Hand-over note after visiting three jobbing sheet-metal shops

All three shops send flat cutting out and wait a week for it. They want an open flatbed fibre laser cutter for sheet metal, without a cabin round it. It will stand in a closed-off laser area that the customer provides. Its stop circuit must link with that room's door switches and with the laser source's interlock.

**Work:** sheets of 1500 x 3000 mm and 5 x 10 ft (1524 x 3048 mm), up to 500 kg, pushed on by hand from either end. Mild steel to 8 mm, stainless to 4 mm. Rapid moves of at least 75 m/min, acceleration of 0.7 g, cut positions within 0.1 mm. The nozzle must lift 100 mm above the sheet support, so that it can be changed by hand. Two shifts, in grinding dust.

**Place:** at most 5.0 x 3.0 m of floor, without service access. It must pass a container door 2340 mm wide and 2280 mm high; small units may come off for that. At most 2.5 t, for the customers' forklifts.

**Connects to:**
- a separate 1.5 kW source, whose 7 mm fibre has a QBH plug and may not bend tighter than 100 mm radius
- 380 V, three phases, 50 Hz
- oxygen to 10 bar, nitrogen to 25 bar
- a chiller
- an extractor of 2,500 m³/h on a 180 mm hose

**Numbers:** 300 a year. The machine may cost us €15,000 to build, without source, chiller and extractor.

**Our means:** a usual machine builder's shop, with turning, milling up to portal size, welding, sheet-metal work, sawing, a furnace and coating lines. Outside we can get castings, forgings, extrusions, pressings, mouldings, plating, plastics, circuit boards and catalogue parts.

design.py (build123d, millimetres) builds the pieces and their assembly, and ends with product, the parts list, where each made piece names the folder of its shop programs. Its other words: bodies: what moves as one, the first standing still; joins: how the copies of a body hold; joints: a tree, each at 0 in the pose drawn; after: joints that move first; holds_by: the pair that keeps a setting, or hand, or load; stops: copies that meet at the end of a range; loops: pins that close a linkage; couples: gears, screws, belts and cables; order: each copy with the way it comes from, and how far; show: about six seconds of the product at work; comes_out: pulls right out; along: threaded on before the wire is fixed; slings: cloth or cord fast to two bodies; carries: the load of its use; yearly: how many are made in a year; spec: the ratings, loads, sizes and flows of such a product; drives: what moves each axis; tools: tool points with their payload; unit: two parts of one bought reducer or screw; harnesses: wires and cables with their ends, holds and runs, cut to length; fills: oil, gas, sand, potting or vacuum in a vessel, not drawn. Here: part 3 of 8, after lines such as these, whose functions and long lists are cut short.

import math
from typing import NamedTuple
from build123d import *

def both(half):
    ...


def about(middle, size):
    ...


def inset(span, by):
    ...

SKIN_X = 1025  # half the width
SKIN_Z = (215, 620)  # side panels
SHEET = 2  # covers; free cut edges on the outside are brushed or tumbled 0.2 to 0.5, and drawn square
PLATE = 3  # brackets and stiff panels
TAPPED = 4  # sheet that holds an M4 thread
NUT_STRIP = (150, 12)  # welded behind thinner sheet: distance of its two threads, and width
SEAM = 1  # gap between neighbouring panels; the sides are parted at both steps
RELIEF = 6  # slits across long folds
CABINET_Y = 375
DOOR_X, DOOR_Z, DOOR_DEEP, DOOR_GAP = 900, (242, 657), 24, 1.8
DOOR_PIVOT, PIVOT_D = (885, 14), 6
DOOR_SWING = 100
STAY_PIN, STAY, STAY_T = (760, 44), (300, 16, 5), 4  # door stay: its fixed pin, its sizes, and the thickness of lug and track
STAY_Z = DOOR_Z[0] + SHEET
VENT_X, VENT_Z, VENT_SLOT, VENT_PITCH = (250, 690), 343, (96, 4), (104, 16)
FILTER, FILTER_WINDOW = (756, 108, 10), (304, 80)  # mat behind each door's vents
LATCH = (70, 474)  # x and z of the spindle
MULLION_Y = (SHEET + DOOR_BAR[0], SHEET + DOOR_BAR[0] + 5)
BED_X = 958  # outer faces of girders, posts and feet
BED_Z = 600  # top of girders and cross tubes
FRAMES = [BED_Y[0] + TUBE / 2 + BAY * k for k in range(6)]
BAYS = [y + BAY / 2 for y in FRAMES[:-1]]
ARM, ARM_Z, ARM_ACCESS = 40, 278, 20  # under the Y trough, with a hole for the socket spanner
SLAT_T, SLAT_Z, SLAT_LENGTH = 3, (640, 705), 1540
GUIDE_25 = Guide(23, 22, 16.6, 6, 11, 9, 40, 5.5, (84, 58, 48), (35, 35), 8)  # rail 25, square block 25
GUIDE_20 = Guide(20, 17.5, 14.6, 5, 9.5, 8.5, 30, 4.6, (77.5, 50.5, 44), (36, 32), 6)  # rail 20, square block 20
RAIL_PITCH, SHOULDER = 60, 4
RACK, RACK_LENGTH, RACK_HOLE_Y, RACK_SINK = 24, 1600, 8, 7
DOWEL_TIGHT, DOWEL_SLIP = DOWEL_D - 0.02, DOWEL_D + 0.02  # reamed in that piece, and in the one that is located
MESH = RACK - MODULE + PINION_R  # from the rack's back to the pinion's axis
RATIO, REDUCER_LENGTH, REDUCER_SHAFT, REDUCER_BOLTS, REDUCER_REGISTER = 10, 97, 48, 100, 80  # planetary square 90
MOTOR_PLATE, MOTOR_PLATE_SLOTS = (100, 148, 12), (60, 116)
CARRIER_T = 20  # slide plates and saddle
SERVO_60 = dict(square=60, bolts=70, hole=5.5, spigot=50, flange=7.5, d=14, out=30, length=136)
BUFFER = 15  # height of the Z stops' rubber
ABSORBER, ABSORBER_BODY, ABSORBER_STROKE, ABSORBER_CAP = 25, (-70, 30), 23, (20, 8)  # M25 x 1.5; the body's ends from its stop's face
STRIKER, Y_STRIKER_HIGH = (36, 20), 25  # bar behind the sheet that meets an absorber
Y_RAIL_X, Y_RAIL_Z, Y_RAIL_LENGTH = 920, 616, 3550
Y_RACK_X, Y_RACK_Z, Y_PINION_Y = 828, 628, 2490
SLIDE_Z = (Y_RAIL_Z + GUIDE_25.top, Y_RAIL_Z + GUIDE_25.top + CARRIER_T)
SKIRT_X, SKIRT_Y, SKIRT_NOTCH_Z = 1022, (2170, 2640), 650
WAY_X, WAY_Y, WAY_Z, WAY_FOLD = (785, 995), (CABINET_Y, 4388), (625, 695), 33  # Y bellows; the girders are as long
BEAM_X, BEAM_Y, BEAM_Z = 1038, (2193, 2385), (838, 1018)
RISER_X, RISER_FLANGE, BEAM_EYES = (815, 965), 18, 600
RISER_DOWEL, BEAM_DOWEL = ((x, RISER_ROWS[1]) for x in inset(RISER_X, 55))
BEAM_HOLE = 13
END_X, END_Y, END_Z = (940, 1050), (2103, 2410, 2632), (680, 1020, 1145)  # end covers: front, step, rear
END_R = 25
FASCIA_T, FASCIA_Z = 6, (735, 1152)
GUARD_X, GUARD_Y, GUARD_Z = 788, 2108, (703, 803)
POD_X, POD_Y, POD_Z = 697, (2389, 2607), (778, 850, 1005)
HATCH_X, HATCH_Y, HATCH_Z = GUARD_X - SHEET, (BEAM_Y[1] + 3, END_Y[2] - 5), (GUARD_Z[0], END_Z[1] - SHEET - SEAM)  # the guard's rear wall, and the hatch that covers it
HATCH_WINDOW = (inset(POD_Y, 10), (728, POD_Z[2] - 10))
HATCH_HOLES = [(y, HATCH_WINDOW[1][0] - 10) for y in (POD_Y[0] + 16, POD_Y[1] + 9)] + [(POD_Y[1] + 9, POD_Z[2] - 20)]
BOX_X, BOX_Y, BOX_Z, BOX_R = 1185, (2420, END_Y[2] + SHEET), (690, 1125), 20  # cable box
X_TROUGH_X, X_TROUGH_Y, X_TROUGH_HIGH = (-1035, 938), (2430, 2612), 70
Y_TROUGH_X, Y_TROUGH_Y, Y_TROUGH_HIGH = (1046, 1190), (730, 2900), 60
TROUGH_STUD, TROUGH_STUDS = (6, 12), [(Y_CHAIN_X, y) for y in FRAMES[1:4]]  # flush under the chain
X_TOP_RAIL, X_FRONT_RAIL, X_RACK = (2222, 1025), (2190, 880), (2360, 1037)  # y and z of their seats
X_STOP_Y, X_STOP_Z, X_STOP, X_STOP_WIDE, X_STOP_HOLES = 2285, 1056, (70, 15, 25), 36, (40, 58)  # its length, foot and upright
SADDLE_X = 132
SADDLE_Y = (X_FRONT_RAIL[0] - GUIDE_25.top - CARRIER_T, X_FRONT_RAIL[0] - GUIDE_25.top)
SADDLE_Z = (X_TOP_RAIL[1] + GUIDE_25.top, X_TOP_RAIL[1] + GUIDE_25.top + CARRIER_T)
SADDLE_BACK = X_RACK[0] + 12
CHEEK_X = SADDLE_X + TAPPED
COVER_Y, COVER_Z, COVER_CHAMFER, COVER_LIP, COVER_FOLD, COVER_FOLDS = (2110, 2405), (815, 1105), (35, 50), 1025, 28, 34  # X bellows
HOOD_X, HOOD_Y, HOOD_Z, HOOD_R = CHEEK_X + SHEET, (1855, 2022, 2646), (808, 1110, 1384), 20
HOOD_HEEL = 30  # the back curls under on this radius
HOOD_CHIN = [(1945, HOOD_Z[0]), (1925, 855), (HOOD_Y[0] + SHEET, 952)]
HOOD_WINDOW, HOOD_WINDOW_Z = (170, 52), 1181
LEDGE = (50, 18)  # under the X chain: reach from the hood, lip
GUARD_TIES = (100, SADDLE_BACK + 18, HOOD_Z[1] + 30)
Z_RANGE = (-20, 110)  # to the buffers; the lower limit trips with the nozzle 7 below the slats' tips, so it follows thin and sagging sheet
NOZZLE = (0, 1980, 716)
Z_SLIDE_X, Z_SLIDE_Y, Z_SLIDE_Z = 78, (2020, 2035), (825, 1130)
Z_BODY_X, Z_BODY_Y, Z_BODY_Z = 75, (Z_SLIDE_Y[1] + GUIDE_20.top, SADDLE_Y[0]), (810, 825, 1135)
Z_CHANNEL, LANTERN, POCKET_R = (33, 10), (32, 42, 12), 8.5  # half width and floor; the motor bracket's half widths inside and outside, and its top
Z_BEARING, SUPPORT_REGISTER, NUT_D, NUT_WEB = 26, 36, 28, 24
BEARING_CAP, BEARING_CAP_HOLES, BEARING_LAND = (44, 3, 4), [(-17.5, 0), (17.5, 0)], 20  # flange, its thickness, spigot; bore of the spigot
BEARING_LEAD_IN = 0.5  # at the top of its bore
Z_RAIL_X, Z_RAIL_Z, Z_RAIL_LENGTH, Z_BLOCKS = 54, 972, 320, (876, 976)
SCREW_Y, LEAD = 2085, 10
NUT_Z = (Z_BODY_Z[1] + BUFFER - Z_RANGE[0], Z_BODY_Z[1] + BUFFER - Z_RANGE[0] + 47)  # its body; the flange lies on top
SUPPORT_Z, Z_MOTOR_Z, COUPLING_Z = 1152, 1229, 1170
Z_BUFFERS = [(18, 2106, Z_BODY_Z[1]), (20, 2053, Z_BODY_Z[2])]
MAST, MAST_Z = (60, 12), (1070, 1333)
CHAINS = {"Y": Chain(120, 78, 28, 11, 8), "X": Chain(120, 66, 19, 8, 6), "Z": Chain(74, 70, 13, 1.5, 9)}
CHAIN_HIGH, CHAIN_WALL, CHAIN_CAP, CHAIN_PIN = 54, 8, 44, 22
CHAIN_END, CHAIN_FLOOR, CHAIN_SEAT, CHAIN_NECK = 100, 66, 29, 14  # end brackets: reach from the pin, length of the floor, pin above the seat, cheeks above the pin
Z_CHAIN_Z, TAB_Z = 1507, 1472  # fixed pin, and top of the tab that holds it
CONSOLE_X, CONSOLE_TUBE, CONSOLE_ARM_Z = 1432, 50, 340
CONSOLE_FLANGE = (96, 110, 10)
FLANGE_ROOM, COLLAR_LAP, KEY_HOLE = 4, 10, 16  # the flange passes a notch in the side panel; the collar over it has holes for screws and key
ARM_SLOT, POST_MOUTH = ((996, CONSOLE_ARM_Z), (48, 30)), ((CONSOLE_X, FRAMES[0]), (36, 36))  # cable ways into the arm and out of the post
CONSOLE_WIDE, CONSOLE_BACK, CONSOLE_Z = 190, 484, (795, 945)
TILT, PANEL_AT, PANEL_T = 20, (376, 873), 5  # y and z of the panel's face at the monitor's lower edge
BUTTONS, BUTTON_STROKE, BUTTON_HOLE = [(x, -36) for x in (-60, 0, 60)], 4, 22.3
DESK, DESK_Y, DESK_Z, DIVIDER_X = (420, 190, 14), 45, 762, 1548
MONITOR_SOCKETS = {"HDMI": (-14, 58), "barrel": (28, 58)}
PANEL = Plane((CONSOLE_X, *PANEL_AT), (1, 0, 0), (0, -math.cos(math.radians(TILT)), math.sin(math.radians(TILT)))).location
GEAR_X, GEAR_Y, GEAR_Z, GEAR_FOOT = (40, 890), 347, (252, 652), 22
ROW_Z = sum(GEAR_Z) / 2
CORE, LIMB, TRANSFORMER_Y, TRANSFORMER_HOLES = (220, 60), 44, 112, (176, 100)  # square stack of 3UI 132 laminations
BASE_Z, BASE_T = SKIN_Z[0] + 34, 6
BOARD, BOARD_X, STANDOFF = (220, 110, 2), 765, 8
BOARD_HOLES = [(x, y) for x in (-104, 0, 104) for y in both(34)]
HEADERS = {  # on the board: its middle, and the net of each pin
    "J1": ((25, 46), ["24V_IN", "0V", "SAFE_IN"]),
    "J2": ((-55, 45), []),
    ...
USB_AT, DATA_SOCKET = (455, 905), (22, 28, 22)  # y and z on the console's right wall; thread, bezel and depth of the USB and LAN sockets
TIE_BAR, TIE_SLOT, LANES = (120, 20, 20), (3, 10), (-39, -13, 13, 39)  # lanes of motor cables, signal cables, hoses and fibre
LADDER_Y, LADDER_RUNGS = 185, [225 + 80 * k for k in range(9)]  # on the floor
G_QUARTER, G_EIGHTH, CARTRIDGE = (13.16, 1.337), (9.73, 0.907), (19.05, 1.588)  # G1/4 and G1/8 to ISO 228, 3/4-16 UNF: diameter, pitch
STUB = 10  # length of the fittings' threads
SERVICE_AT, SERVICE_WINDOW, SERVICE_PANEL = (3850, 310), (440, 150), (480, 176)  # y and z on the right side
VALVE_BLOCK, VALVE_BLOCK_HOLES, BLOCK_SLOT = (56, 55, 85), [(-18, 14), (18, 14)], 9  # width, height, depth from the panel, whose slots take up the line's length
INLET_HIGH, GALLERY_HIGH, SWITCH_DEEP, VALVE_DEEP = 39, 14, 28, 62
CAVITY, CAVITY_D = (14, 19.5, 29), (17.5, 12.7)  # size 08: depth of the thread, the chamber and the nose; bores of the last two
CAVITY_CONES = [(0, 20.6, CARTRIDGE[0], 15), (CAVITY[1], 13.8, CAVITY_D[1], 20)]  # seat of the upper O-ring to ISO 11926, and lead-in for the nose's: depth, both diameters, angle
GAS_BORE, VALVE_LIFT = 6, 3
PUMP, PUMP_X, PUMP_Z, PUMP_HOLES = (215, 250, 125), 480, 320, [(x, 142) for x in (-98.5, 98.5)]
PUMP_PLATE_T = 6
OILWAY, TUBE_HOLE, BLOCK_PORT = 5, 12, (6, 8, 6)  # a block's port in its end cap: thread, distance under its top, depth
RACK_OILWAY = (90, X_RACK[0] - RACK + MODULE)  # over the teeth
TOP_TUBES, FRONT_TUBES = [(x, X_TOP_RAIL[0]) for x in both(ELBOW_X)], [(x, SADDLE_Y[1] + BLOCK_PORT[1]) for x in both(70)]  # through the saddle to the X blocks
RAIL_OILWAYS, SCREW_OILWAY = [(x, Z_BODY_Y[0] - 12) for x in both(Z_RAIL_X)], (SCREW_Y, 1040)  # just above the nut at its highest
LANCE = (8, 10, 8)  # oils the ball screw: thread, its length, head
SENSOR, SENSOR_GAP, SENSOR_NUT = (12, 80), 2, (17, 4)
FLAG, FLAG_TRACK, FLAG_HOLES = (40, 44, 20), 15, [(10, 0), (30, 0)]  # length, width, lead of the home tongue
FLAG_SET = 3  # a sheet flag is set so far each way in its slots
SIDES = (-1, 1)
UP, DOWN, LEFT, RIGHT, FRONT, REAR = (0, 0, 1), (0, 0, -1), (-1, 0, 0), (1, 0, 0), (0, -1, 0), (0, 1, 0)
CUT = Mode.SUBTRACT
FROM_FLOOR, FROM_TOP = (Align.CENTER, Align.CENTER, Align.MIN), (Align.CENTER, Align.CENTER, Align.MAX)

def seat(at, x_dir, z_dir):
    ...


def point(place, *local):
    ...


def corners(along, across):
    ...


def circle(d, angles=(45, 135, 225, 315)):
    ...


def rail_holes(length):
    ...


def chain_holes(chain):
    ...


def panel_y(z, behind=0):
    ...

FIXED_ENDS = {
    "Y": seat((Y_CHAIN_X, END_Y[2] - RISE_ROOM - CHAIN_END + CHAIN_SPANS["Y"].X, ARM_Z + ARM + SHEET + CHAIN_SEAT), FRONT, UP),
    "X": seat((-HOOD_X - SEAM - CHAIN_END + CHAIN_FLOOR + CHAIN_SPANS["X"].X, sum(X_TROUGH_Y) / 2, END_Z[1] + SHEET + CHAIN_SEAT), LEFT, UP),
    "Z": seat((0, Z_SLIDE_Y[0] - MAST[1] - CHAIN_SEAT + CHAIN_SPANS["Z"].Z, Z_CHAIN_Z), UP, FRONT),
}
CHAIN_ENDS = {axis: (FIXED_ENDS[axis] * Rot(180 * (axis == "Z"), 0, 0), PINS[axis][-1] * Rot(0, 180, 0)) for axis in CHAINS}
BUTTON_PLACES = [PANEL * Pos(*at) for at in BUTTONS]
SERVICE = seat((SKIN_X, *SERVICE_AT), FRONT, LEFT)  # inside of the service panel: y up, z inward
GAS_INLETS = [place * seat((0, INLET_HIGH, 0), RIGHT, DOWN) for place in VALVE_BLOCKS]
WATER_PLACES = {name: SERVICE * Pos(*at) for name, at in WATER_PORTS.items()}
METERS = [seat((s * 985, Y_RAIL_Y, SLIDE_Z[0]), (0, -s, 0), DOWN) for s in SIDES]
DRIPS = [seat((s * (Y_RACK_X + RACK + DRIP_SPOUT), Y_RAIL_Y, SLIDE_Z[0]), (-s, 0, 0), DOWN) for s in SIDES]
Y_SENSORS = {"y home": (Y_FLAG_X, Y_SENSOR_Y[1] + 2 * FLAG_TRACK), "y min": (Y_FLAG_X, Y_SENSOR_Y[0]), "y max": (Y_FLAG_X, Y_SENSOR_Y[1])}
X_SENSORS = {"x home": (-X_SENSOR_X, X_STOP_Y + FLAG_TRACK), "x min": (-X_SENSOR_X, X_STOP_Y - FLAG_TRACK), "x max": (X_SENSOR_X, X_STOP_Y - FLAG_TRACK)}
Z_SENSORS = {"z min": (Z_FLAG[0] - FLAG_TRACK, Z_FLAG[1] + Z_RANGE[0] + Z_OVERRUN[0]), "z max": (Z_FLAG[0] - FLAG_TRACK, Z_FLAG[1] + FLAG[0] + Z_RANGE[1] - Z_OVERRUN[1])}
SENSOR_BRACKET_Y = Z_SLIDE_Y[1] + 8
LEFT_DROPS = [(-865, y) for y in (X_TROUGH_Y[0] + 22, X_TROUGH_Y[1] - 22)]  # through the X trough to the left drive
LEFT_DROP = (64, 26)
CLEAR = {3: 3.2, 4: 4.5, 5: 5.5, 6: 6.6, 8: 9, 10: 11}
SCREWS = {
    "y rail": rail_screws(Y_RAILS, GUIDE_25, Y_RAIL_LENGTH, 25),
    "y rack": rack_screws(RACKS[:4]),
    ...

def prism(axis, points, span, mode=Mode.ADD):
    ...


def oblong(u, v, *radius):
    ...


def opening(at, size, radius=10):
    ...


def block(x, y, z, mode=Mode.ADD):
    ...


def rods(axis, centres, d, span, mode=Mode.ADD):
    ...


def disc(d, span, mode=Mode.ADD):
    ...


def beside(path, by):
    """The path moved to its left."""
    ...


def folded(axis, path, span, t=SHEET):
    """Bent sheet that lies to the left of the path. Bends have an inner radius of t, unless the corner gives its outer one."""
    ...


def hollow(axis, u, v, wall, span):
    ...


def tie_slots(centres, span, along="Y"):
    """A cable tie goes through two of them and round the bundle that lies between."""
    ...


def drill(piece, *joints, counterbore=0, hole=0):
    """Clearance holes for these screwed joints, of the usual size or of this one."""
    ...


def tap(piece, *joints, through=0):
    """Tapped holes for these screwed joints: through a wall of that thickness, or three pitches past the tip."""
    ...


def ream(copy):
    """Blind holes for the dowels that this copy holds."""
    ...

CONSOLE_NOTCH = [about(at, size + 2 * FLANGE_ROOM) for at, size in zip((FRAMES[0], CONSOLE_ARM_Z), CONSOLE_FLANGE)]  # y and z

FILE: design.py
def door(right):
    inner, rebate = DOOR_GAP, MULLION_Y[0]
    with BuildPart() as leaf:
        edge = [(inner, DOOR_DEEP)] if right else [(-16, rebate - SHEET), (inner, rebate - SHEET)]  # the right door shuts over this lip
        folded("Z", [*edge, (inner, 0), (DOOR_X, 0), (DOOR_X, DOOR_DEEP)], inset(DOOR_Z, 5))
        folded("X", [(DOOR_DEEP, DOOR_Z[1]), (0, DOOR_Z[1]), (0, DOOR_Z[0]), (DOOR_DEEP, DOOR_Z[0])], inset((inner, DOOR_X), 5))
        rods("Z", [DOOR_PIVOT], PIVOT_D + 0.3, DOOR_Z, CUT)
        with BuildSketch(Plane.XZ):
            with Locations(*[(x, VENT_Z) for x in VENT_X]), GridLocations(*VENT_PITCH, 3, 6):
                SlotOverall(*VENT_SLOT)
            if right:
                with Locations((LATCH[0], LATCH[1] - 32)):
                    Rectangle(24, 88)
        extrude(amount=-SHEET, mode=CUT)
        if not right:
            mirror(about=Plane.YZ, mode=Mode.REPLACE)
    return leaf.part


def make_left_door():
    return door(False)


def make_right_door():
    return door(True)


def make_filter_pocket():  # open at the top, where the mat slides in
    half, low, deep = FILTER[0] / 2 + 2 * SHEET, -FILTER[1] / 2 - SHEET, FILTER[2] + 2 * SHEET
    with BuildPart() as pocket:
        folded("Z", [(half, 0), (half, deep), (-half, deep), (-half, 0)], (low + 5, FILTER[1] / 2))
        folded("X", [(0, low), (deep, low), (deep, 0)], both(half - 5))
        for x in VENT_X:
            prism("Y", opening((x - sum(VENT_X) / 2, 0), FILTER_WINDOW, 5), about(deep, 10), CUT)
    return pocket.part


def make_filter_mat():  # open-cell foam keeps cutting dust out of the cabinet
    with BuildPart() as mat:
        block(both(FILTER[0] / 2), (0, FILTER[2]), both(FILTER[1] / 2))
    return mat.part


def stay_reach(swing):
    """How far from the door's pivot the stay's sliding pin stands along the door."""
    pin = Vector(DOOR_PIVOT[0] - STAY_PIN[0], STAY_PIN[1] - DOOR_PIVOT[1])
    seen = pin.rotate(Axis.Z, swing)
    return seen.X + math.sqrt(STAY[0] ** 2 - (seen.Y - pin.Y) ** 2)


STAY_SLOT = round(stay_reach(0) - stay_reach(DOOR_SWING), 1) + 2  # its outer end stops the door
STAY_TRACKS = [Pos(s * (STAY_PIN[0] - STAY[0] - 2 + STAY_SLOT / 2), STAY_PIN[1], STAY_Z) for s in SIDES]


def make_stay_lug():
    back = MULLION_Y[0] - STAY_PIN[1]
    with BuildPart() as lug:
        folded("X", [(12, STAY_T), (back, STAY_T), (back, STAY_T - 26)], both(20), STAY_T)
        disc(PIVOT_D + 0.3, (0, STAY_T), CUT)
    return lug.part


def make_stay_track():  # on the door's lower flange
    with BuildPart() as track:
        prism("Z", oblong(both(STAY_SLOT / 2 + 16), (3 * SHEET - STAY_PIN[1], 12), 5), (0, STAY_T))
        with BuildSketch():
            SlotCenterToCenter(STAY_SLOT - 0.3, PIVOT_D + 0.3)
        extrude(amount=STAY_T, mode=CUT)
    return track.part


def make_door_stay():
    with BuildPart() as stay:
        with BuildSketch():
            SlotCenterPoint((STAY[0] / 2, 0), (0, 0), STAY[1])
            with Locations((0, 0), (STAY[0], 0)):
                Circle(2.5, mode=CUT)  # M5
        extrude(amount=STAY[2])
    return stay.part


# ---- Mounting plates and what the shop makes for them
def gear_plate(side, *joints):
    (low, top), back = GEAR_Z, CABINET_Y - TAPPED
    webs = inset(GEAR_Z, GEAR_FOOT)
    with BuildPart() as plate:
        folded("X", [(back, low), (back, webs[0]), (GEAR_Y + TAPPED, webs[0]), (GEAR_Y + TAPPED, webs[1]), (back, webs[1]), (back, top)], [side * x for x in GEAR_X], TAPPED)
        drill(plate, "gear plate")
        tap(plate, *joints, through=TAPPED)
        if side > 0:
            rods("Y", [(BOARD_X + x, ROW_Z + y) for x, y in BOARD_HOLES], 3, about(GEAR_Y, 10), CUT)
    return plate.part


def make_left_mounting_plate():
    return gear_plate(-1, "left top hat", "left trunk")


def make_right_mounting_plate():
    return gear_plate(1, "right top hat", "right trunk", "amplifier")


def make_transformer_base():  # a channel from the mullion to the back
    low, half = SKIN_Z[0] + SHEET, CORE[0] / 2 + 2 * BASE_T
    with BuildPart() as base:
        folded("Y", [(half, low), (half, BASE_Z), (-half, BASE_Z), (-half, low)], (MULLION_Y[1], CABINET_Y - TAPPED), BASE_T)
        tap(base, "transformer", through=BASE_T)
    return base.part


def make_tie_bar():
    long, wide, high = TIE_BAR
    with BuildPart() as bar:
        folded("Y", [(long / 2, 0), (long / 2, high), (-long / 2, high), (-long / 2, 0)], both(wide / 2))
        tie_slots([(x, 0) for lane in LANES for x in about(lane, 14)], (high - SHEET, high))
    return bar.part


def make_cable_ladder():
    long, wide, high = TIE_BAR
    with BuildPart() as ladder:
        folded("X", [(long / 2, 0), (long / 2, high), (-long / 2, high), (-long / 2, 0)], (LADDER_RUNGS[0] - wide / 2, LADDER_RUNGS[-1] + wide / 2))
        tie_slots([(x, y) for x in LADDER_RUNGS for y in (-32, -7, 7, 32)], (high - SHEET, high), "X")
    return ladder.part


def make_interface_board():
    x, y = HEADERS["J2"][0]
    with BuildPart() as board:
        with BuildSketch():
            RectangleRounded(*BOARD[:2], 3)
            with Locations(*BOARD_HOLES, *[(at, y) for at in about(x, 63.5)]):  # and the jack screws of the D-sub 37
                Circle(CLEAR[3] / 2, mode=CUT)
        extrude(amount=BOARD[2])
    return board.part


# ---- Service panel and pump plate
def make_service_panel():
    def spots(places):
        return [point(SERVICE.inverse() * place, 0, 0, 0)[:2] for place in places]
    with BuildPart() as panel:
        prism("Z", opening((0, 0), SERVICE_PANEL, 6), (-PLATE, 0))
        for d, places in ((26, GAS_INLETS), (13.5, WATER_PLACES.values()), (CLEAR[5], [Pos(p) for p, _ in SCREWS["service panel"].seats])):
            rods("Z", spots(places), d, (-PLATE, 0), CUT)
        with BuildSketch(), Locations(*spots(Pos(p) for p, _ in SCREWS["valve block"].seats)):
            SlotOverall(BLOCK_SLOT, CLEAR[5])
        extrude(amount=-PLATE, mode=CUT)
    return panel.part


def make_valve_block():  # two-way cavity 08: inlet G1/4 and switch port G1/8 on its side port, the outlet gallery, G1/4 at both ends, under its nose
    wide, high, deep = VALVE_BLOCK
    with BuildPart() as body:
        block(both(wide / 2), (0, high), (0, deep))
        rods("Z", [(0, INLET_HIGH)], G_QUARTER[0], (0, STUB + 4), CUT)
        rods("Z", [(0, INLET_HIGH)], GAS_BORE, (0, VALVE_DEEP), CUT)
        for d, at, down in ((G_EIGHTH[0], SWITCH_DEEP, STUB + 1), (4, SWITCH_DEEP, high - INLET_HIGH),
                            (CARTRIDGE[0], VALVE_DEEP, CAVITY[0]), (CAVITY_D[0], VALVE_DEEP, CAVITY[1]), (CAVITY_D[1], VALVE_DEEP, CAVITY[2]), (GAS_BORE, VALVE_DEEP, high - GALLERY_HIGH)):
            rods("Y", [(0, at)], d, (high - down, high), CUT)
        for down, mouth, bore, angle in CAVITY_CONES:
            with Locations(seat((0, high - down, VALVE_DEEP), RIGHT, REAR)):
                Cone(bore / 2, mouth / 2, (mouth - bore) / 2 / math.tan(math.radians(angle)), align=FROM_TOP, mode=CUT)
        rods("X", [(GALLERY_HIGH, VALVE_DEEP)], 7, both(wide / 2), CUT)
        for s in SIDES:
            rods("X", [(GALLERY_HIGH, VALVE_DEEP)], G_QUARTER[0], (s * wide / 2, s * (wide / 2 - STUB - 4)), CUT)
        rods("Z", VALVE_BLOCK_HOLES, 5, (0, 12), CUT)
    return body.part


def make_pump_plate():
    with BuildPart() as plate:
        prism("Z", oblong(both(PUMP[0] / 2 + 5), (PUMP_HOLES[0][1] - 25, BED_Z - PUMP_Z - 20), 6), (-PUMP_PLATE_T, 0))
        rods("Z", PUMP_HOLES, 6, (-PUMP_PLATE_T, 0), CUT)
    return plate.part


# ---- Gantry
def make_beam():  # four-chamber extrusion
    (y0, y1), (z0, z1) = BEAM_Y, BEAM_Z
    (ty, tz), (fy, fz), (ry, rz) = X_TOP_RAIL, X_FRONT_RAIL, X_RACK
    half, wall, rib, boss, land, floor = GUIDE_25.wide / 2, 7, 5, 24, 36, z0 + 2
    ym, zm = X_STOP_Y, sum(BEAM_Z) / 2
    with BuildPart() as beam:
        prism("X", [(y0, z0), (y0 + land, z0), (y0 + land, floor), (y1 - land, floor), (y1 - land, z0), (y1, z0), (y1, z1),  # two lands for the risers, milled parallel to the rail seats
                    (ry + 8, z1), (ry + 8, rz + SHOULDER), (ry, rz + SHOULDER), (ry, rz), (ry - 18, rz), (ry - 18, z1),  # rack seat
                    (ty + 20, z1), (ty + 20, tz + SHOULDER), (ty + half, tz + SHOULDER), (ty + half, tz), (ty - 20, tz), (ty - 20, z1),  # rail bed 25
                    (y0, z1), (y0, fz + 20), (fy, fz + 20), (fy, fz - half), (fy - SHOULDER, fz - half), (fy - SHOULDER, fz - 20), (y0, fz - 20)], both(BEAM_X))
        for chamber in (
            [(y0 + 17, z0 + boss), (y0 + 36, z0 + boss), (y0 + 46, floor + wall), (ym - rib / 2, floor + wall), (ym - rib / 2, zm - rib / 2), (y0 + wall, zm - rib / 2), (y0 + wall, fz + 28), (y0 + 17, fz + 18)],
            [(ym + rib / 2, floor + wall), (y1 - 46, floor + wall), (y1 - 36, z0 + boss), (y1 - wall, z0 + boss), (y1 - wall, zm - rib / 2), (ym + rib / 2, zm - rib / 2)],
            oblong((y0 + wall, ym - rib / 2), (zm + rib / 2, z1 - 20)),
            oblong((ym + rib / 2, y1 - wall), (zm + rib / 2, z1 - 20)),
        ):
            prism("X", [(*p, 4) for p in chamber], both(BEAM_X), CUT)
        tap(beam, "beam", "x rail", "x rack", "beam cap")
        tap(beam, "x stop", "x flag")
        ream("Beam-1")
        rods("Z", [(x, X_STOP_Y) for x in both(BEAM_EYES)], 10, (z1 - 19, z1), CUT)  # for M10 eye bolts
    return beam.part


def make_riser():
    with BuildPart() as riser:
        z = (SLIDE_Z[1], BEAM_Z[0])
        block(RISER_X, BEAM_Y, z)
        for y in ((BEAM_Y[0] - 20, BEAM_Y[0] + 44), inset(BEAM_Y, 56), (BEAM_Y[1] - 44, BEAM_Y[1] + 20)):
            prism("X", oblong(y, inset(z, RISER_FLANGE), 8), RISER_X, CUT)
        drill(riser, "riser")
        drill(riser, "beam", hole=BEAM_HOLE)
        for dowel, end in zip((RISER_DOWEL, BEAM_DOWEL), z):
            rods("Z", [dowel], DOWEL_SLIP, about(end, 2 * RISER_FLANGE), CUT)
    return riser.part


def slide_plate(right):
    with BuildPart() as plate:
        block((WAY_X[0], SKIRT_X - 2 * PLATE - SEAM), inset(SKIRT_Y, PLATE), SLIDE_Z)
        rods("Z", [(Y_RACK_X + MESH + 3, Y_PINION_Y)], 66, SLIDE_Z, CUT)
        drill(plate, "y block", counterbore=CARRIER_T)
        tap(plate, "riser", "drive 2", "guard", "striker", through=CARRIER_T)
        tap(plate, "skirt", "y meter")
        prism("Z", opening(point(METERS[1], 0, 0, 0), (14, 38), 6), SLIDE_Z, CUT)  # for the oil mains
        rods("Z", [point(DRIPS[1], 0, 0, 0)[:2]], 5, (SLIDE_Z[0], SLIDE_Z[0] + 10), CUT)
        if right:
            rods("Z", Y_SENSORS.values(), SENSOR[0], SLIDE_Z, CUT)
            ream("Right slide plate-1")
        else:
            mirror(about=Plane.YZ, mode=Mode.REPLACE)
    return plate.part

def make_left_slide_plate():
    return slide_plate(False)


def make_right_slide_plate():
    return slide_plate(True)


def make_skirt():
    with BuildPart() as skirt:
        folded("Z", [(WAY_X[0], SKIRT_Y[0]), (SKIRT_X, SKIRT_Y[0]), (SKIRT_X, SKIRT_Y[1]), (WAY_X[0], SKIRT_Y[1])], (WAY_Z[0] + SEAM, WAY_Z[1]), PLATE)
        block((Y_RACK_X - 10, Y_RACK_X + RACK + 3), SKIRT_Y, (BED_Z, Y_RACK_Z + RACK + 3), CUT)
        block(about(Y_RAIL_X, GUIDE_25.wide + 6), SKIRT_Y, (BED_Z, Y_RAIL_Z + GUIDE_25.high + 3), CUT)
        for y in SKIRT_Y:
            block((WAY_X[1], SKIRT_X), about(y, 5 * PLATE), (BED_Z, SKIRT_NOTCH_Z), CUT)
        drill(skirt, "skirt", "y bellows skirt")
    return skirt.part


COVER_PATH = [(COVER_Y[1], COVER_LIP), (COVER_Y[1], COVER_Z[1]), (COVER_Y[0] + COVER_CHAMFER[0], COVER_Z[1]), (COVER_Y[0], COVER_Z[1] - COVER_CHAMFER[1]), (COVER_Y[0], COVER_Z[0])]


def beam_cap(side):
    with BuildPart() as cap:
        prism("X", [*COVER_PATH[1:], (COVER_Y[1], COVER_Z[0])], (side * BEAM_X, side * (END_X[1] - SHEET)))
        drill(cap, "beam cap", "x bellows outer", counterbore=10)
        tap(cap, "end cover", through=10)
    return cap.part


def make_left_beam_cap():
    return beam_cap(-1)


def make_right_beam_cap():
    return beam_cap(1)


def seat_guard(right):
    with BuildPart() as guard:
        folded("Z", [(GUARD_X, HATCH_Y[1]), (GUARD_X, GUARD_Y), (END_X[1] - 6, GUARD_Y)], (GUARD_Z[0], GUARD_Z[1] - 5))
        folded("X", [(BEAM_Y[0] - 10, GUARD_Z[1]), (GUARD_Y, GUARD_Z[1]), (GUARD_Y, GUARD_Z[0])], (GUARD_X + 5, END_X[1] - 6))
        block((GUARD_X, GUARD_X + SHEET), HATCH_Y, HATCH_Z)
        folded("Y", [(GUARD_X, GUARD_Z[1]), (GUARD_X, SLIDE_Z[1]), (GUARD_X + 30, SLIDE_Z[1])], inset(HATCH_Y, 16))  # foot
        prism("X", oblong(*HATCH_WINDOW, 10), about(GUARD_X, 10), CUT)  # way in to the drive, its mesh screws and the sensors
        drill(guard, "guard", "hatch")
        if not right:
            mirror(about=Plane.YZ, mode=Mode.REPLACE)
    return guard.part


def make_left_seat_guard():
    return seat_guard(False)


def make_right_seat_guard():
    return seat_guard(True)


def drive_hatch(side):  # comes off inward with its pod, while covers, trough and lines stay
    with BuildPart() as hatch:
        span = (side * HATCH_X, side * GUARD_X)
        prism("X", oblong(HATCH_Y, (SLAT_Z[1] + 3, HATCH_Z[1]), 3), span)
        prism("X", oblong(inset(POD_Y, 12), (POD_Z[0] + 15, POD_Z[2] - 12), 10), span, CUT)
        drill(hatch, "hatch")
    return hatch.part


def make_left_drive_hatch():
    return drive_hatch(-1)


def make_right_drive_hatch():
    return drive_hatch(1)


def make_hatch_frame():  # stiffens the guard round its window and holds the hatch's threads
    with BuildPart() as frame:
        prism("X", oblong(inset(HATCH_Y, SEAM), inset(HATCH_Z, 5), 3), both(TAPPED / 2))
        prism("X", oblong(*HATCH_WINDOW, 10), both(TAPPED), CUT)
        rods("X", HATCH_HOLES, 4, both(TAPPED), CUT)
    return frame.part


def make_motor_pod():  # room for the Y motor's plugs
    with BuildPart() as pod:
        folded("Y", [(HATCH_X, POD_Z[2]), (POD_X, POD_Z[2]), (POD_X, POD_Z[1]), (HATCH_X - 1.5, POD_Z[0])], inset(POD_Y, 5))
        folded("Z", [(HATCH_X, POD_Y[1]), (POD_X, POD_Y[1]), (POD_X, POD_Y[0]), (HATCH_X, POD_Y[0])], inset(POD_Z[1:], 5))
        for y in (POD_Y[0], POD_Y[1] - SHEET):
            prism("Y", [(HATCH_X, POD_Z[2]), (POD_X + 5, POD_Z[2]), (POD_X + 5, POD_Z[1] - 4), (HATCH_X, POD_Z[0])], (y, y + SHEET))
    return pod.part


def end_cover(right):
    (inner, outer), (front, step, rear), (low, lid, top) = END_X, END_Y, END_Z
    with BuildPart() as cover:
        prism("X", [(front + 5, GUARD_Z[0]), (SKIRT_Y[0], GUARD_Z[0]), (SKIRT_Y[0], low), (rear - 5, low), (rear - 5, lid), (front + 5, lid)], (outer - SHEET, outer))
        folded("Y", [(outer, lid), (outer, top, END_R), (inner, top)], inset((front, step), 5))
        folded("Y", [(outer, top - END_R - SEAM), (outer, top, END_R), (inner, top)], (step - 5, step - SHEET - SEAM))
        folded("Z", [(inner, front), (outer, front), (outer, step - 5)], (FASCIA_Z[0], top - END_R - 2))
        folded("Z", [(outer, front + 5), (outer, step), (inner, step)], (lid + 3, top - END_R - 3))
        block((inner, outer - 5), (step - SHEET, step), (lid + 3, top - END_R))
        prism("Y", [(inner, top - END_R - SEAM), (outer - SHEET, top - END_R - SEAM), (outer - SHEET, top - SHEET, END_R - SHEET), (inner, top - SHEET)], (step - SHEET, step))
        folded("Z", [(outer, step), (outer, rear), (GUARD_X, rear)], (WAY_Z[1] + 2, lid - 5))
        folded("Z", [(outer, step), (outer, rear), (SKIRT_X + SHEET, rear)], (low, WAY_Z[1] + 2))
        folded("X", [(rear, GUARD_Z[0]), (rear, lid), (step + SEAM, lid)], (GUARD_X, outer - 5))
        drill(cover, "end cover", "x trough")
        if right:
            prism("X", oblong((X_TROUGH_Y[0] + 20, rear - 12), (830, 980), 15), about(outer, 10), CUT)  # from the cable box to the motor
        else:
            for x, y in LEFT_DROPS:
                prism("Z", opening((-x, y), LEFT_DROP), about(lid, 10), CUT)
            mirror(about=Plane.YZ, mode=Mode.REPLACE)
    return cover.part


def make_left_end_cover():
    return end_cover(False)


def make_right_end_cover():
    return end_cover(True)


def make_fascia():
    with BuildPart() as fascia:
        prism("Y", [(END_X[0] - 2, FASCIA_Z[0]), (END_X[1] + 3, FASCIA_Z[0]), (END_X[1] + 3, FASCIA_Z[1], END_R + 3), (END_X[0] - 2, FASCIA_Z[1])], (END_Y[0] - FASCIA_T, END_Y[0]))
    return fascia.part


def make_cable_box():  # open below, where the Y chain enters
    with BuildPart() as box:
        folded("Y", [(BOX_X, BOX_Z[0]), (BOX_X, BOX_Z[1], BOX_R), (END_X[0], BOX_Z[1])], inset(BOX_Y, SHEET))
        drill(box, "cable box")
    return box.part


def box_wall(low, y, lap=0):
    with BuildPart() as wall:
        prism("Y", [(END_X[1] - lap, low), (BOX_X, low), (BOX_X, BOX_Z[1], BOX_R), (END_X[0], BOX_Z[1]), (END_X[0], END_Z[1] - lap), (END_X[1] - lap, END_Z[1] - lap)], (y, y + SHEET))
        face, flange = BOX_X - SHEET, (850, 1090)  # the box is screwed to this flange
        block((face - 3 * SHEET, BOX_X), about(y, 10), inset(flange, -SHEET), CUT)
        folded("Z", [(face - 20, y), (face, y), (face, y + 24)] if y == BOX_Y[0] else [(face, y - 22), (face, y + SHEET), (face - 20, y + SHEET)], flange)
        drill(wall, "cable box")
    return wall.part


def make_cable_box_back():
    return box_wall(BOX_Z[0], END_Y[2], 8)


def make_cable_box_front():
    return box_wall(BOX_Z[0] + 100, BOX_Y[0])


def chain_mouth(across, height, chain):
    return oblong(about(across, chain.wide - 2 * CHAIN_WALL), about(height, CHAIN_HIGH - 2 * SHEET), 5)


def make_tow_arm():  # pulls the Y chain
    _, y, z = point(CHAIN_ENDS["Y"][1], -CHAIN_END, 0, -CHAIN_SEAT)
    knee, under = END_X[1] + 6, END_Z[0] - 10
    with BuildPart() as arm:
        folded("Y", [(BOX_X - 7, z), (knee, z), (knee, under), (SKIRT_X, under), (SKIRT_X, under - 35)], (y - CHAIN_FLOOR, y), TAPPED)
        tap(arm, "y chain moving", through=TAPPED)
    return arm.part


def make_chain_ledge():  # passes through the hood's wall and carries the X chain's moving end
    x, y, z = point(CHAIN_ENDS["X"][1], -CHAIN_END, 0, -CHAIN_SEAT)
    with BuildPart() as ledge:
        folded("Y", [(x, z), (-HOOD_X - LEDGE[0], z), (-HOOD_X - LEDGE[0], z - LEDGE[1])], about(y, CHAINS["X"].wide), TAPPED)
        tap(ledge, "x chain moving", through=TAPPED)
    return ledge.part


def make_chain_pad():  # under a trough, tapped for the chain's fixed end
    holes = chain_holes(CHAINS["Y"])
    with BuildPart() as pad:
        prism("Z", oblong(*[inset((min(span), max(span)), -10) for span in zip(*holes)], 5), (0, TAPPED))
        rods("Z", holes, 4, (0, TAPPED), CUT)
    return pad.part


def make_nut_strip():
    pitch, wide = NUT_STRIP
    with BuildPart() as strip:
        block(both(pitch / 2 + 8), both(wide / 2), (0, TAPPED))
        rods("Z", [(x, 0) for x in both(pitch / 2)], 4, (0, TAPPED), CUT)
    return strip.part


def make_x_trough():
    low, top = END_Z[1], END_Z[1] + X_TROUGH_HIGH
    with BuildPart() as trough:
        folded("X", [(X_TROUGH_Y[0], top), (X_TROUGH_Y[0], low), (X_TROUGH_Y[1], low), (X_TROUGH_Y[1], top)], X_TROUGH_X)
        fillet(trough.edges().filter_by(Axis.Y).group_by(Axis.Z)[-1].group_by(Axis.X)[0], END_R)
        for at in LEFT_DROPS:
            prism("Z", opening(at, LEFT_DROP), about(low, 10), CUT)
        drill(trough, "x trough", "x chain fixed")
    return trough.part


def make_y_trough():
    low, top = ARM_Z + ARM, ARM_Z + ARM + Y_TROUGH_HIGH
    with BuildPart() as trough:
        folded("Y", [(Y_TROUGH_X[0], top), (Y_TROUGH_X[0], low), (Y_TROUGH_X[1], low), (Y_TROUGH_X[1], top)], Y_TROUGH_Y)
        for x in Y_TROUGH_X:  # reliefs in the long folds, which also drain it
            for y in BAYS[1:3]:
                block(about(x, 24), about(y, RELIEF), about(low, 9), CUT)
        drill(trough, "y chain fixed")
        rods("Z", TROUGH_STUDS, TROUGH_STUD[0], about(low, 10), CUT)
    return trough.part


def make_x_stop():
    sole, (long, foot, upright), half = X_STOP_Z - BEAM_Z[1], X_STOP, X_STOP_WIDE / 2
    with BuildPart() as stop:
        prism("Y", [(-half, 0), (sole, 0), (sole, -long), (sole - foot, -long), (sole - foot, -upright, 6), (-half, -upright)], both(half))
        disc(ABSORBER, (-upright, 0), CUT)
        rods("X", [(0, -x) for x in X_STOP_HOLES], CLEAR[8], (sole - foot, sole), CUT)
    return stop.part


def striker(high, holes):
    with BuildPart() as bar:
        Box(*STRIKER, high, align=FROM_FLOOR)
        if holes:
            rods("Z", [(x, 0) for x in both(STRIKER[0] / 4)], CLEAR[8], (0, high), CUT)
    return bar.part


def make_y_striker():  # screwed under a slide plate
    return striker(Y_STRIKER_HIGH, True)


def make_x_striker():  # welded to a cheek; it bears up against the saddle
    return striker(STRIKER[1], False)


def make_flag():  # trips the home sensor, then the limit
    long, wide, lead = FLAG
    with BuildPart() as flag:
        prism("Z", [(0, -wide / 2), (long, -wide / 2), (long, wide / 2), (-lead, wide / 2), (-lead, wide / 2 - 14), (0, wide / 2 - 14, 2)], both(PLATE / 2))
        with BuildSketch(), Locations(*FLAG_HOLES):
            SlotCenterToCenter(2 * FLAG_SET, CLEAR[4])
        extrude(amount=PLATE, both=True, mode=CUT)
    return flag.part


def make_motor_plate():  # planetary square 90 mount, H7 for the h7 spigot; its slots set the mesh
    with BuildPart() as plate:
        with BuildSketch():
            RectangleRounded(*MOTOR_PLATE[:2], 6)
            Circle(REDUCER_REGISTER / 2, mode=CUT)
            with Locations(*circle(REDUCER_BOLTS)):
                Circle(3, mode=CUT)
            with Locations(*corners(*MOTOR_PLATE_SLOTS)):
                SlotOverall(CLEAR[8] + 6, CLEAR[8], mode=CUT)
        extrude(amount=MOTOR_PLATE[2])
    return plate.part


# ---- X carriage
def make_saddle_top():
    with BuildPart() as plate:
        block(both(SADDLE_X), (SADDLE_Y[0], SADDLE_BACK), SADDLE_Z)
        rods("Z", [(0, X_RACK[0] - MESH - 3)], 66, SADDLE_Z, CUT)
        drill(plate, "x top block", "saddle", counterbore=CARRIER_T)
        tap(plate, "drive 3", through=CARRIER_T)
        tap(plate, "cheek", "rack guard", "x meter")
        rods("Z", X_SENSORS.values(), SENSOR[0], SADDLE_Z, CUT)
        rods("Z", [RACK_OILWAY], OILWAY, SADDLE_Z, CUT)
        rods("Z", TOP_TUBES + FRONT_TUBES, TUBE_HOLE, SADDLE_Z, CUT)
    return plate.part


def make_rack_guard():  # shuts the carriage's back between the bellows
    with BuildPart() as guard:
        folded("X", [(SADDLE_BACK + 28, GUARD_TIES[2]), (SADDLE_BACK, GUARD_TIES[2]), (SADDLE_BACK, BEAM_Z[1] + 4)], both(SADDLE_X - SEAM))
        tie_slots([(x, GUARD_TIES[1]) for at in both(GUARD_TIES[0]) for x in about(at, 16)], about(GUARD_TIES[2], 10))
        drill(guard, "rack guard")
    return guard.part


def make_saddle_front():
    with BuildPart() as plate:
        block(both(SADDLE_X), SADDLE_Y, (Z_BODY_Z[1], SADDLE_Z[0]))
        drill(plate, "x front block", counterbore=CARRIER_T)
        tap(plate, "z body", "z body foot", through=CARRIER_T)
        tap(plate, "saddle", "cheek")
    return plate.part


def make_cheek():  # carries the hoods and a bellows, and meets the absorber
    front, under = HOOD_Y[1] - 32, SADDLE_Z[0] - 2
    with BuildPart() as cheek:
        prism("X", [(front, HOOD_Z[0]), (SADDLE_Y[1] + 8, HOOD_Z[0]), (SADDLE_Y[1] + 8, under - 12, 6), (X_STOP_Y - 30, under - 12), (X_STOP_Y - 22, under - 22), (X_STOP_Y + 45, under - 22), (X_STOP_Y + 45, under),
                    (SADDLE_BACK, under), (SADDLE_BACK, COVER_LIP), (COVER_Y[1], COVER_LIP), (COVER_Y[1], HOOD_Z[1] + 30), (front + 95, HOOD_Z[1] + 30, 20), (front + 95, 1300), (front, 1300)], (SADDLE_X, CHEEK_X))
        drill(cheek, "cheek", "x bellows inner")
        tap(cheek, "hood", "head hood", through=TAPPED)
    return cheek.part


def make_sensor_bracket():  # holds the Z limits
    (x, low), (_, top) = Z_SENSORS.values()
    with BuildPart() as bracket:
        folded("Z", [(-SADDLE_X, SENSOR_BRACKET_Y + 30), (-SADDLE_X, SENSOR_BRACKET_Y), (x + 11, SENSOR_BRACKET_Y)], (low - 14, top + 14), PLATE)
        rods("Y", Z_SENSORS.values(), SENSOR[0], about(SENSOR_BRACKET_Y, 10), CUT)
    return bracket.part


def hood_arch(low):
    return [(HOOD_X, low), (HOOD_X, HOOD_Z[2], HOOD_R), (-HOOD_X, HOOD_Z[2], HOOD_R), (-HOOD_X, low)]


HEAD_CHAIN_GAP = oblong(both(CHAINS["Z"].wide / 2 + 13), (NOZZLE[1] - 45, NOZZLE[1] + 55), 8)


def make_motor_hood():
    (_, front, rear), (low, eaves, top) = HOOD_Y, HOOD_Z
    flange = (eaves + HOOD_HEEL + 5, top - HOOD_R - 3)
    with BuildPart() as hood:
        folded("Y", hood_arch(low), (front, rear))
        prism("X", [(rear + SHEET, low), (rear + SHEET, top), (rear, top), (rear, eaves, HOOD_HEEL), *beside(COVER_PATH, COVER_Z[1] - eaves)[2:4], (COVER_Y[0] + COVER_Z[1] - eaves, low)], both(HOOD_X), CUT)
        block(both(HOOD_X), (rear - 5, rear), (eaves, top - HOOD_R - 1), CUT)
        folded("Z", [(HOOD_X, rear - 20), (HOOD_X, rear), (HOOD_X - 52, rear)], flange)  # flanges for the back
        folded("Z", [(52 - HOOD_X, rear), (-HOOD_X, rear), (-HOOD_X, rear - 20)], flange)
        prism("Z", HEAD_CHAIN_GAP, about(top, 10), CUT)
        prism("Z", chain_mouth(0, FIXED_ENDS["Z"].position.Y, CHAINS["Z"]), about(top, 10), CUT)
        prism("X", opening(point(CHAIN_ENDS["X"][1], 0, 0, 25 - CHAIN_SEAT - TAPPED)[1:], (CHAINS["X"].wide + 4, 50), 2), about(-HOOD_X, 10), CUT)
        drill(hood, "hood", "hood back")
    return hood.part


def make_hood_back():
    rear, eaves = HOOD_Y[2], HOOD_Z[1]
    with BuildPart() as back:
        prism("Y", hood_arch(eaves + 2 * HOOD_HEEL), (rear, rear + SHEET))
        folded("X", [(rear, eaves + 2 * HOOD_HEEL), (rear, eaves, HOOD_HEEL + SHEET), (COVER_Y[1] + 5, eaves)], both(HOOD_X))  # goes on as a floor over the trough
        drill(back, "hood back")
    return back.part


def make_chain_tab():
    face = FIXED_ENDS["Z"].position.Y - CHAIN_SEAT
    with BuildPart() as tab:
        folded("X", [(face - 30, HOOD_Z[2]), (face, HOOD_Z[2]), (face, TAB_Z)], both(50), TAPPED)
        tap(tab, "z chain fixed", through=TAPPED)
    return tab.part


def make_head_hood():
    with BuildPart() as hood:
        folded("Y", hood_arch(HOOD_Z[0]), (HOOD_Y[0] + SHEET, HOOD_Y[1] - SEAM))
        prism("X", [*HOOD_CHIN, (HOOD_Y[0] + SHEET, HOOD_Z[0])], both(HOOD_X), CUT)
        prism("Z", HEAD_CHAIN_GAP, about(HOOD_Z[2], 10), CUT)
        drill(hood, "head hood")
    return hood.part


def make_hood_front():
    with BuildPart() as front:
        span = (HOOD_Y[0], HOOD_Y[0] + SHEET)
        prism("Y", hood_arch(HOOD_CHIN[-1][1]), span)
        prism("Y", oblong(both(HOOD_WINDOW[0] / 2), about(HOOD_WINDOW_Z, HOOD_WINDOW[1]), 3), span, CUT)
    return front.part


def make_hood_window():
    with BuildPart() as pane:
        prism("Y", oblong(both(HOOD_WINDOW[0] / 2 + 12), both(HOOD_WINDOW[1] / 2 + 12), 5), (0, PLATE))
    return pane.part


# ---- Z unit
def make_z_body():  # rail bed 20, housing seat 6000
    (front, back), (low, floor, top) = Z_BODY_Y, Z_BODY_Z
    with BuildPart() as body:
        block(both(Z_BODY_X), (front, back), (low, top))
        block(both(Z_RAIL_X - GUIDE_20.wide / 2), (front - 3, front), (low, top))  # datum shoulders
        prism("Y", oblong(both(Z_CHANNEL[0]), (floor, top + 20), POCKET_R), (front - 3, back - Z_CHANNEL[1]), CUT)
        rods("Z", [(0, SCREW_Y)], Z_BEARING, (low, floor), CUT)  # H7 right through: the screw goes in and comes out from above with its bearing on
        chamfer(body.edges(Select.LAST).filter_by(GeomType.CIRCLE).sort_by(Axis.Z)[-1], BEARING_LEAD_IN)
        rods("X", [SCREW_OILWAY], LANCE[0] - 1, (0, Z_BODY_X), CUT)
        rods("X", [SCREW_OILWAY], LANCE[0], (Z_BODY_X - LANCE[1] - 3, Z_BODY_X), CUT)  # M8 x 1
        drill(body, "z body")
        drill(body, "z body foot", counterbore=6)
        tap(body, "z rail", "z bracket", "bearing cap")
        rods("Z", [Z_BUFFERS[0][:2]], 4, (low, floor), CUT)
    return body.part


def make_bearing_cap():  # keeps sparks out of the screw's lower bearing
    flange, thick, spigot = BEARING_CAP
    with BuildPart() as cap:
        disc(flange, (-thick, 0))
        disc(Z_BEARING - 0.1, (0, spigot))
        chamfer(cap.edges().group_by(Axis.Z)[-1], 0.5)
        disc(BEARING_LAND, (0, spigot), CUT)
        rods("Z", BEARING_CAP_HOLES, CLEAR[4], (-thick, 0), CUT)
    return cap.part


def make_z_motor_bracket():  # FK 12 mount below, servo 60 input above, both bored H7
    y, (inner, outer, lid) = (Z_SLIDE_Y[1] + 9, Z_BODY_Y[1]), LANTERN
    half = [(Z_BODY_X, Z_BODY_Z[2]), (Z_BODY_X, SUPPORT_Z), (outer, SUPPORT_Z, POCKET_R), (outer, Z_MOTOR_Z)]
    with BuildPart() as bracket:
        prism("Y", half + [(-x, *rest) for x, *rest in half[::-1]], y)
        prism("Y", oblong(both(inner), (SUPPORT_Z, Z_MOTOR_Z - lid), POCKET_R), y, CUT)
        rods("Z", [(0, SCREW_Y)], SUPPORT_REGISTER, (Z_BODY_Z[2], SUPPORT_Z), CUT)
        rods("Z", [(0, SCREW_Y)], SERVO_60["spigot"], (Z_MOTOR_Z - lid, Z_MOTOR_Z), CUT)
        rods("Z", [Z_BUFFERS[1][:2]], 4, (Z_BODY_Z[2], SUPPORT_Z), CUT)
        rods("Z", RAIL_OILWAYS, OILWAY, (Z_BODY_Z[2], SUPPORT_Z), CUT)
        drill(bracket, "z bracket")
        tap(bracket, "support", through=SUPPORT_Z - Z_BODY_Z[2])
        tap(bracket, "z motor", through=14)
    return bracket.part


def make_nut_housing():  # nut housing 16; its two ends meet the buffers
    front, top = Z_SLIDE_Y[1], Z_BODY_Z[2] - BUFFER - Z_RANGE[1]
    with BuildPart() as housing:
        prism("X", [(front, NUT_Z[0]), (SCREW_Y + NUT_WEB, NUT_Z[0]), (SCREW_Y + NUT_WEB, NUT_Z[1]), (front + NUT_WEB, NUT_Z[1]), (front + NUT_WEB, top), (front, top)], both(28))
        rods("Z", [(0, SCREW_Y)], NUT_D, NUT_Z, CUT)
        tap(housing, "ball nut", "nut housing")
    return housing.part


def make_z_slide():
    with BuildPart() as slide:
        prism("Y", oblong(both(Z_SLIDE_X), Z_SLIDE_Z, 5), Z_SLIDE_Y)
        drill(slide, "z block", "nut housing", counterbore=10)
        tap(slide, "mast", "head", "z flag", through=Z_SLIDE_Y[1] - Z_SLIDE_Y[0])
    return slide.part


def make_chain_mast():
    with BuildPart() as mast:
        block(both(MAST[0] / 2), (Z_SLIDE_Y[0] - MAST[1], Z_SLIDE_Y[0]), MAST_Z)
        drill(mast, "mast")
        tap(mast, "z chain moving", through=MAST[1])
    return mast.part


# ---- Console
def make_console_flange():
    with BuildPart() as flange:
        span = (BED_X, BED_X + CONSOLE_FLANGE[2])
        prism("X", oblong(about(FRAMES[0], CONSOLE_FLANGE[0]), about(CONSOLE_ARM_Z, CONSOLE_FLANGE[1]), 6), span)
        drill(flange, "console")
    return flange.part


MITRE = [(CONSOLE_X + s * CONSOLE_TUBE, CONSOLE_ARM_Z - s * CONSOLE_TUBE) for s in SIDES]


def make_console_arm():
    with BuildPart() as arm:
        hollow("X", about(FRAMES[0], CONSOLE_TUBE), about(CONSOLE_ARM_Z, CONSOLE_TUBE), PLATE, (BED_X + CONSOLE_FLANGE[2], CONSOLE_X + CONSOLE_TUBE / 2))
        prism("Y", [*MITRE, (MITRE[1][0], MITRE[0][1])], about(FRAMES[0], CONSOLE_TUBE), CUT)
        prism("Y", opening(*ARM_SLOT), (CABINET_Y, FRAMES[0]), CUT)
    return arm.part


def make_console_collar():  # lies on the arm, over the side panel's notch
    with BuildPart() as collar:
        span = (SKIN_X + SEAM, SKIN_X + SEAM + SHEET)
        prism("X", oblong(*[inset(edges, -COLLAR_LAP) for edges in CONSOLE_NOTCH], 6), span)
        prism("X", opening((FRAMES[0], CONSOLE_ARM_Z - SEAM / 2), 2 * [CONSOLE_TUBE + SEAM], 1.5 * PLATE), span, CUT)
        rods("X", [p[1:] for p, _ in SCREWS["console"].seats], KEY_HOLE, span, CUT)
    return collar.part


def make_console_post():
    with BuildPart() as post:
        hollow("Z", about(CONSOLE_X, CONSOLE_TUBE), about(FRAMES[0], CONSOLE_TUBE), PLATE, (CONSOLE_ARM_Z - CONSOLE_TUBE / 2, CONSOLE_Z[0]))
        prism("Y", [*MITRE, (MITRE[0][0], MITRE[1][1])], about(FRAMES[0], CONSOLE_TUBE), CUT)
    return post.part


def make_console_box():
    (left, right), (low, top) = about(CONSOLE_X, CONSOLE_WIDE), CONSOLE_Z
    with BuildPart() as box:
        folded("Y", [(left, top), (left, low), (right, low), (right, top)], (panel_y(low + 5, PANEL_T), CONSOLE_BACK))
        prism("X", [(panel_y(low, PANEL_T), low), (panel_y(top, PANEL_T), top), (panel_y(low), top)], (left, right), CUT)
        block(inset((left, right), 8), (CONSOLE_BACK - 5, CONSOLE_BACK), about(low, 10), CUT)  # bend relief
        folded("X", [(CONSOLE_BACK - 20, low), (CONSOLE_BACK, low), (CONSOLE_BACK, low + 32)], inset((left, right), 11))
        prism("Z", opening(*POST_MOUTH), about(low, 10), CUT)
        rods("X", [USB_AT], DATA_SOCKET[0] + 0.3, about(right, 10), CUT)
        drill(box, "console cover")
    return box.part


def make_console_cover():
    back, top = CONSOLE_BACK + SHEET, CONSOLE_Z[1] + 2 * SHEET
    with BuildPart() as cover:
        folded("X", [(back, CONSOLE_Z[0]), (back, top), (panel_y(top, PANEL_T) + SEAM, top)], about(CONSOLE_X, CONSOLE_WIDE))
        drill(cover, "console cover")
    return cover.part


def make_console_panel():
    top = PANEL_AT[1] + 310
    with BuildPart() as panel:
        folded("X", [(panel_y(top), top), (panel_y(DESK_Z), DESK_Z, 60), (DESK_Y + 40, DESK_Z)], about(CONSOLE_X, CONSOLE_WIDE), PANEL_T)
        with Locations(*BUTTON_PLACES):
            Cylinder(BUTTON_HOLE / 2, 3 * PANEL_T, mode=CUT)  # 22 hole
        with BuildSketch(Plane(PANEL)), Locations(*MONITOR_SOCKETS.values()):
            RectangleRounded(32, 22, 4)
        extrude(amount=-PANEL_T, mode=CUT)
        drill(panel, "monitor")
    return panel.part


def make_keyboard_tray():
    (left, right), front, rear, top = about(CONSOLE_X + 20, DESK[0]), DESK_Y, DESK_Y + DESK[1], DESK_Z + DESK[2]
    with BuildPart() as tray:
        folded("X", [(front, top), (front, DESK_Z), (rear, DESK_Z), (rear, top)], (left, right), PLATE)
    return tray.part


def make_tray_divider():  # between keyboard and mouse
    with BuildPart() as divider:
        block(both(SHEET / 2), both(DESK[1] / 2 - 2 * PLATE), (0, DESK[2] - PLATE))
    return divider.part


# ---- Bought guides, gearing and motors
def rail_section(guide, play=0):
    w, n, h = guide.wide / 2 + play, guide.waist / 2 + play, guide.high
    half = [(w, -play), (w, 0.45 * h), (n, 0.58 * h), (n, 0.68 * h), (w, 0.8 * h), (w, 0.95 * h + play), (w - 0.05 * h, h + play)]
    return half + [(-y, z) for y, z in half[::-1]]


def make_rail(guide, length):
    with BuildPart() as rail:
        prism("X", rail_section(guide), both(length / 2))
        with Locations(*[(x, 0, guide.high) for x in rail_holes(length)]):
            CounterBoreHole((guide.screw + 1) / 2, guide.head / 2, guide.sink, guide.high)
    return rail.part


def make_guide_block(guide, port=False):
    length, steel, wide = guide.block
    with BuildPart() as runner:
        block(both(steel / 2), both(wide / 2), (guide.gap, guide.top))
        chamfer(runner.edges().filter_by(Axis.X).group_by(Axis.Z)[-1], 0.8)
        block(both(length / 2), both(wide / 2 - 0.7), (guide.gap, guide.top - 1.5))  # end caps with wipers
        prism("X", rail_section(guide, 0.05), both(length / 2), CUT)
        rods("Z", corners(*guide.holes), guide.screw, (guide.top - guide.deep, guide.top), CUT)
        if port:
            rods("X", [(0, guide.top - BLOCK_PORT[1])], BLOCK_PORT[0], (length / 2 - BLOCK_PORT[2], length / 2), CUT)
    return runner.part
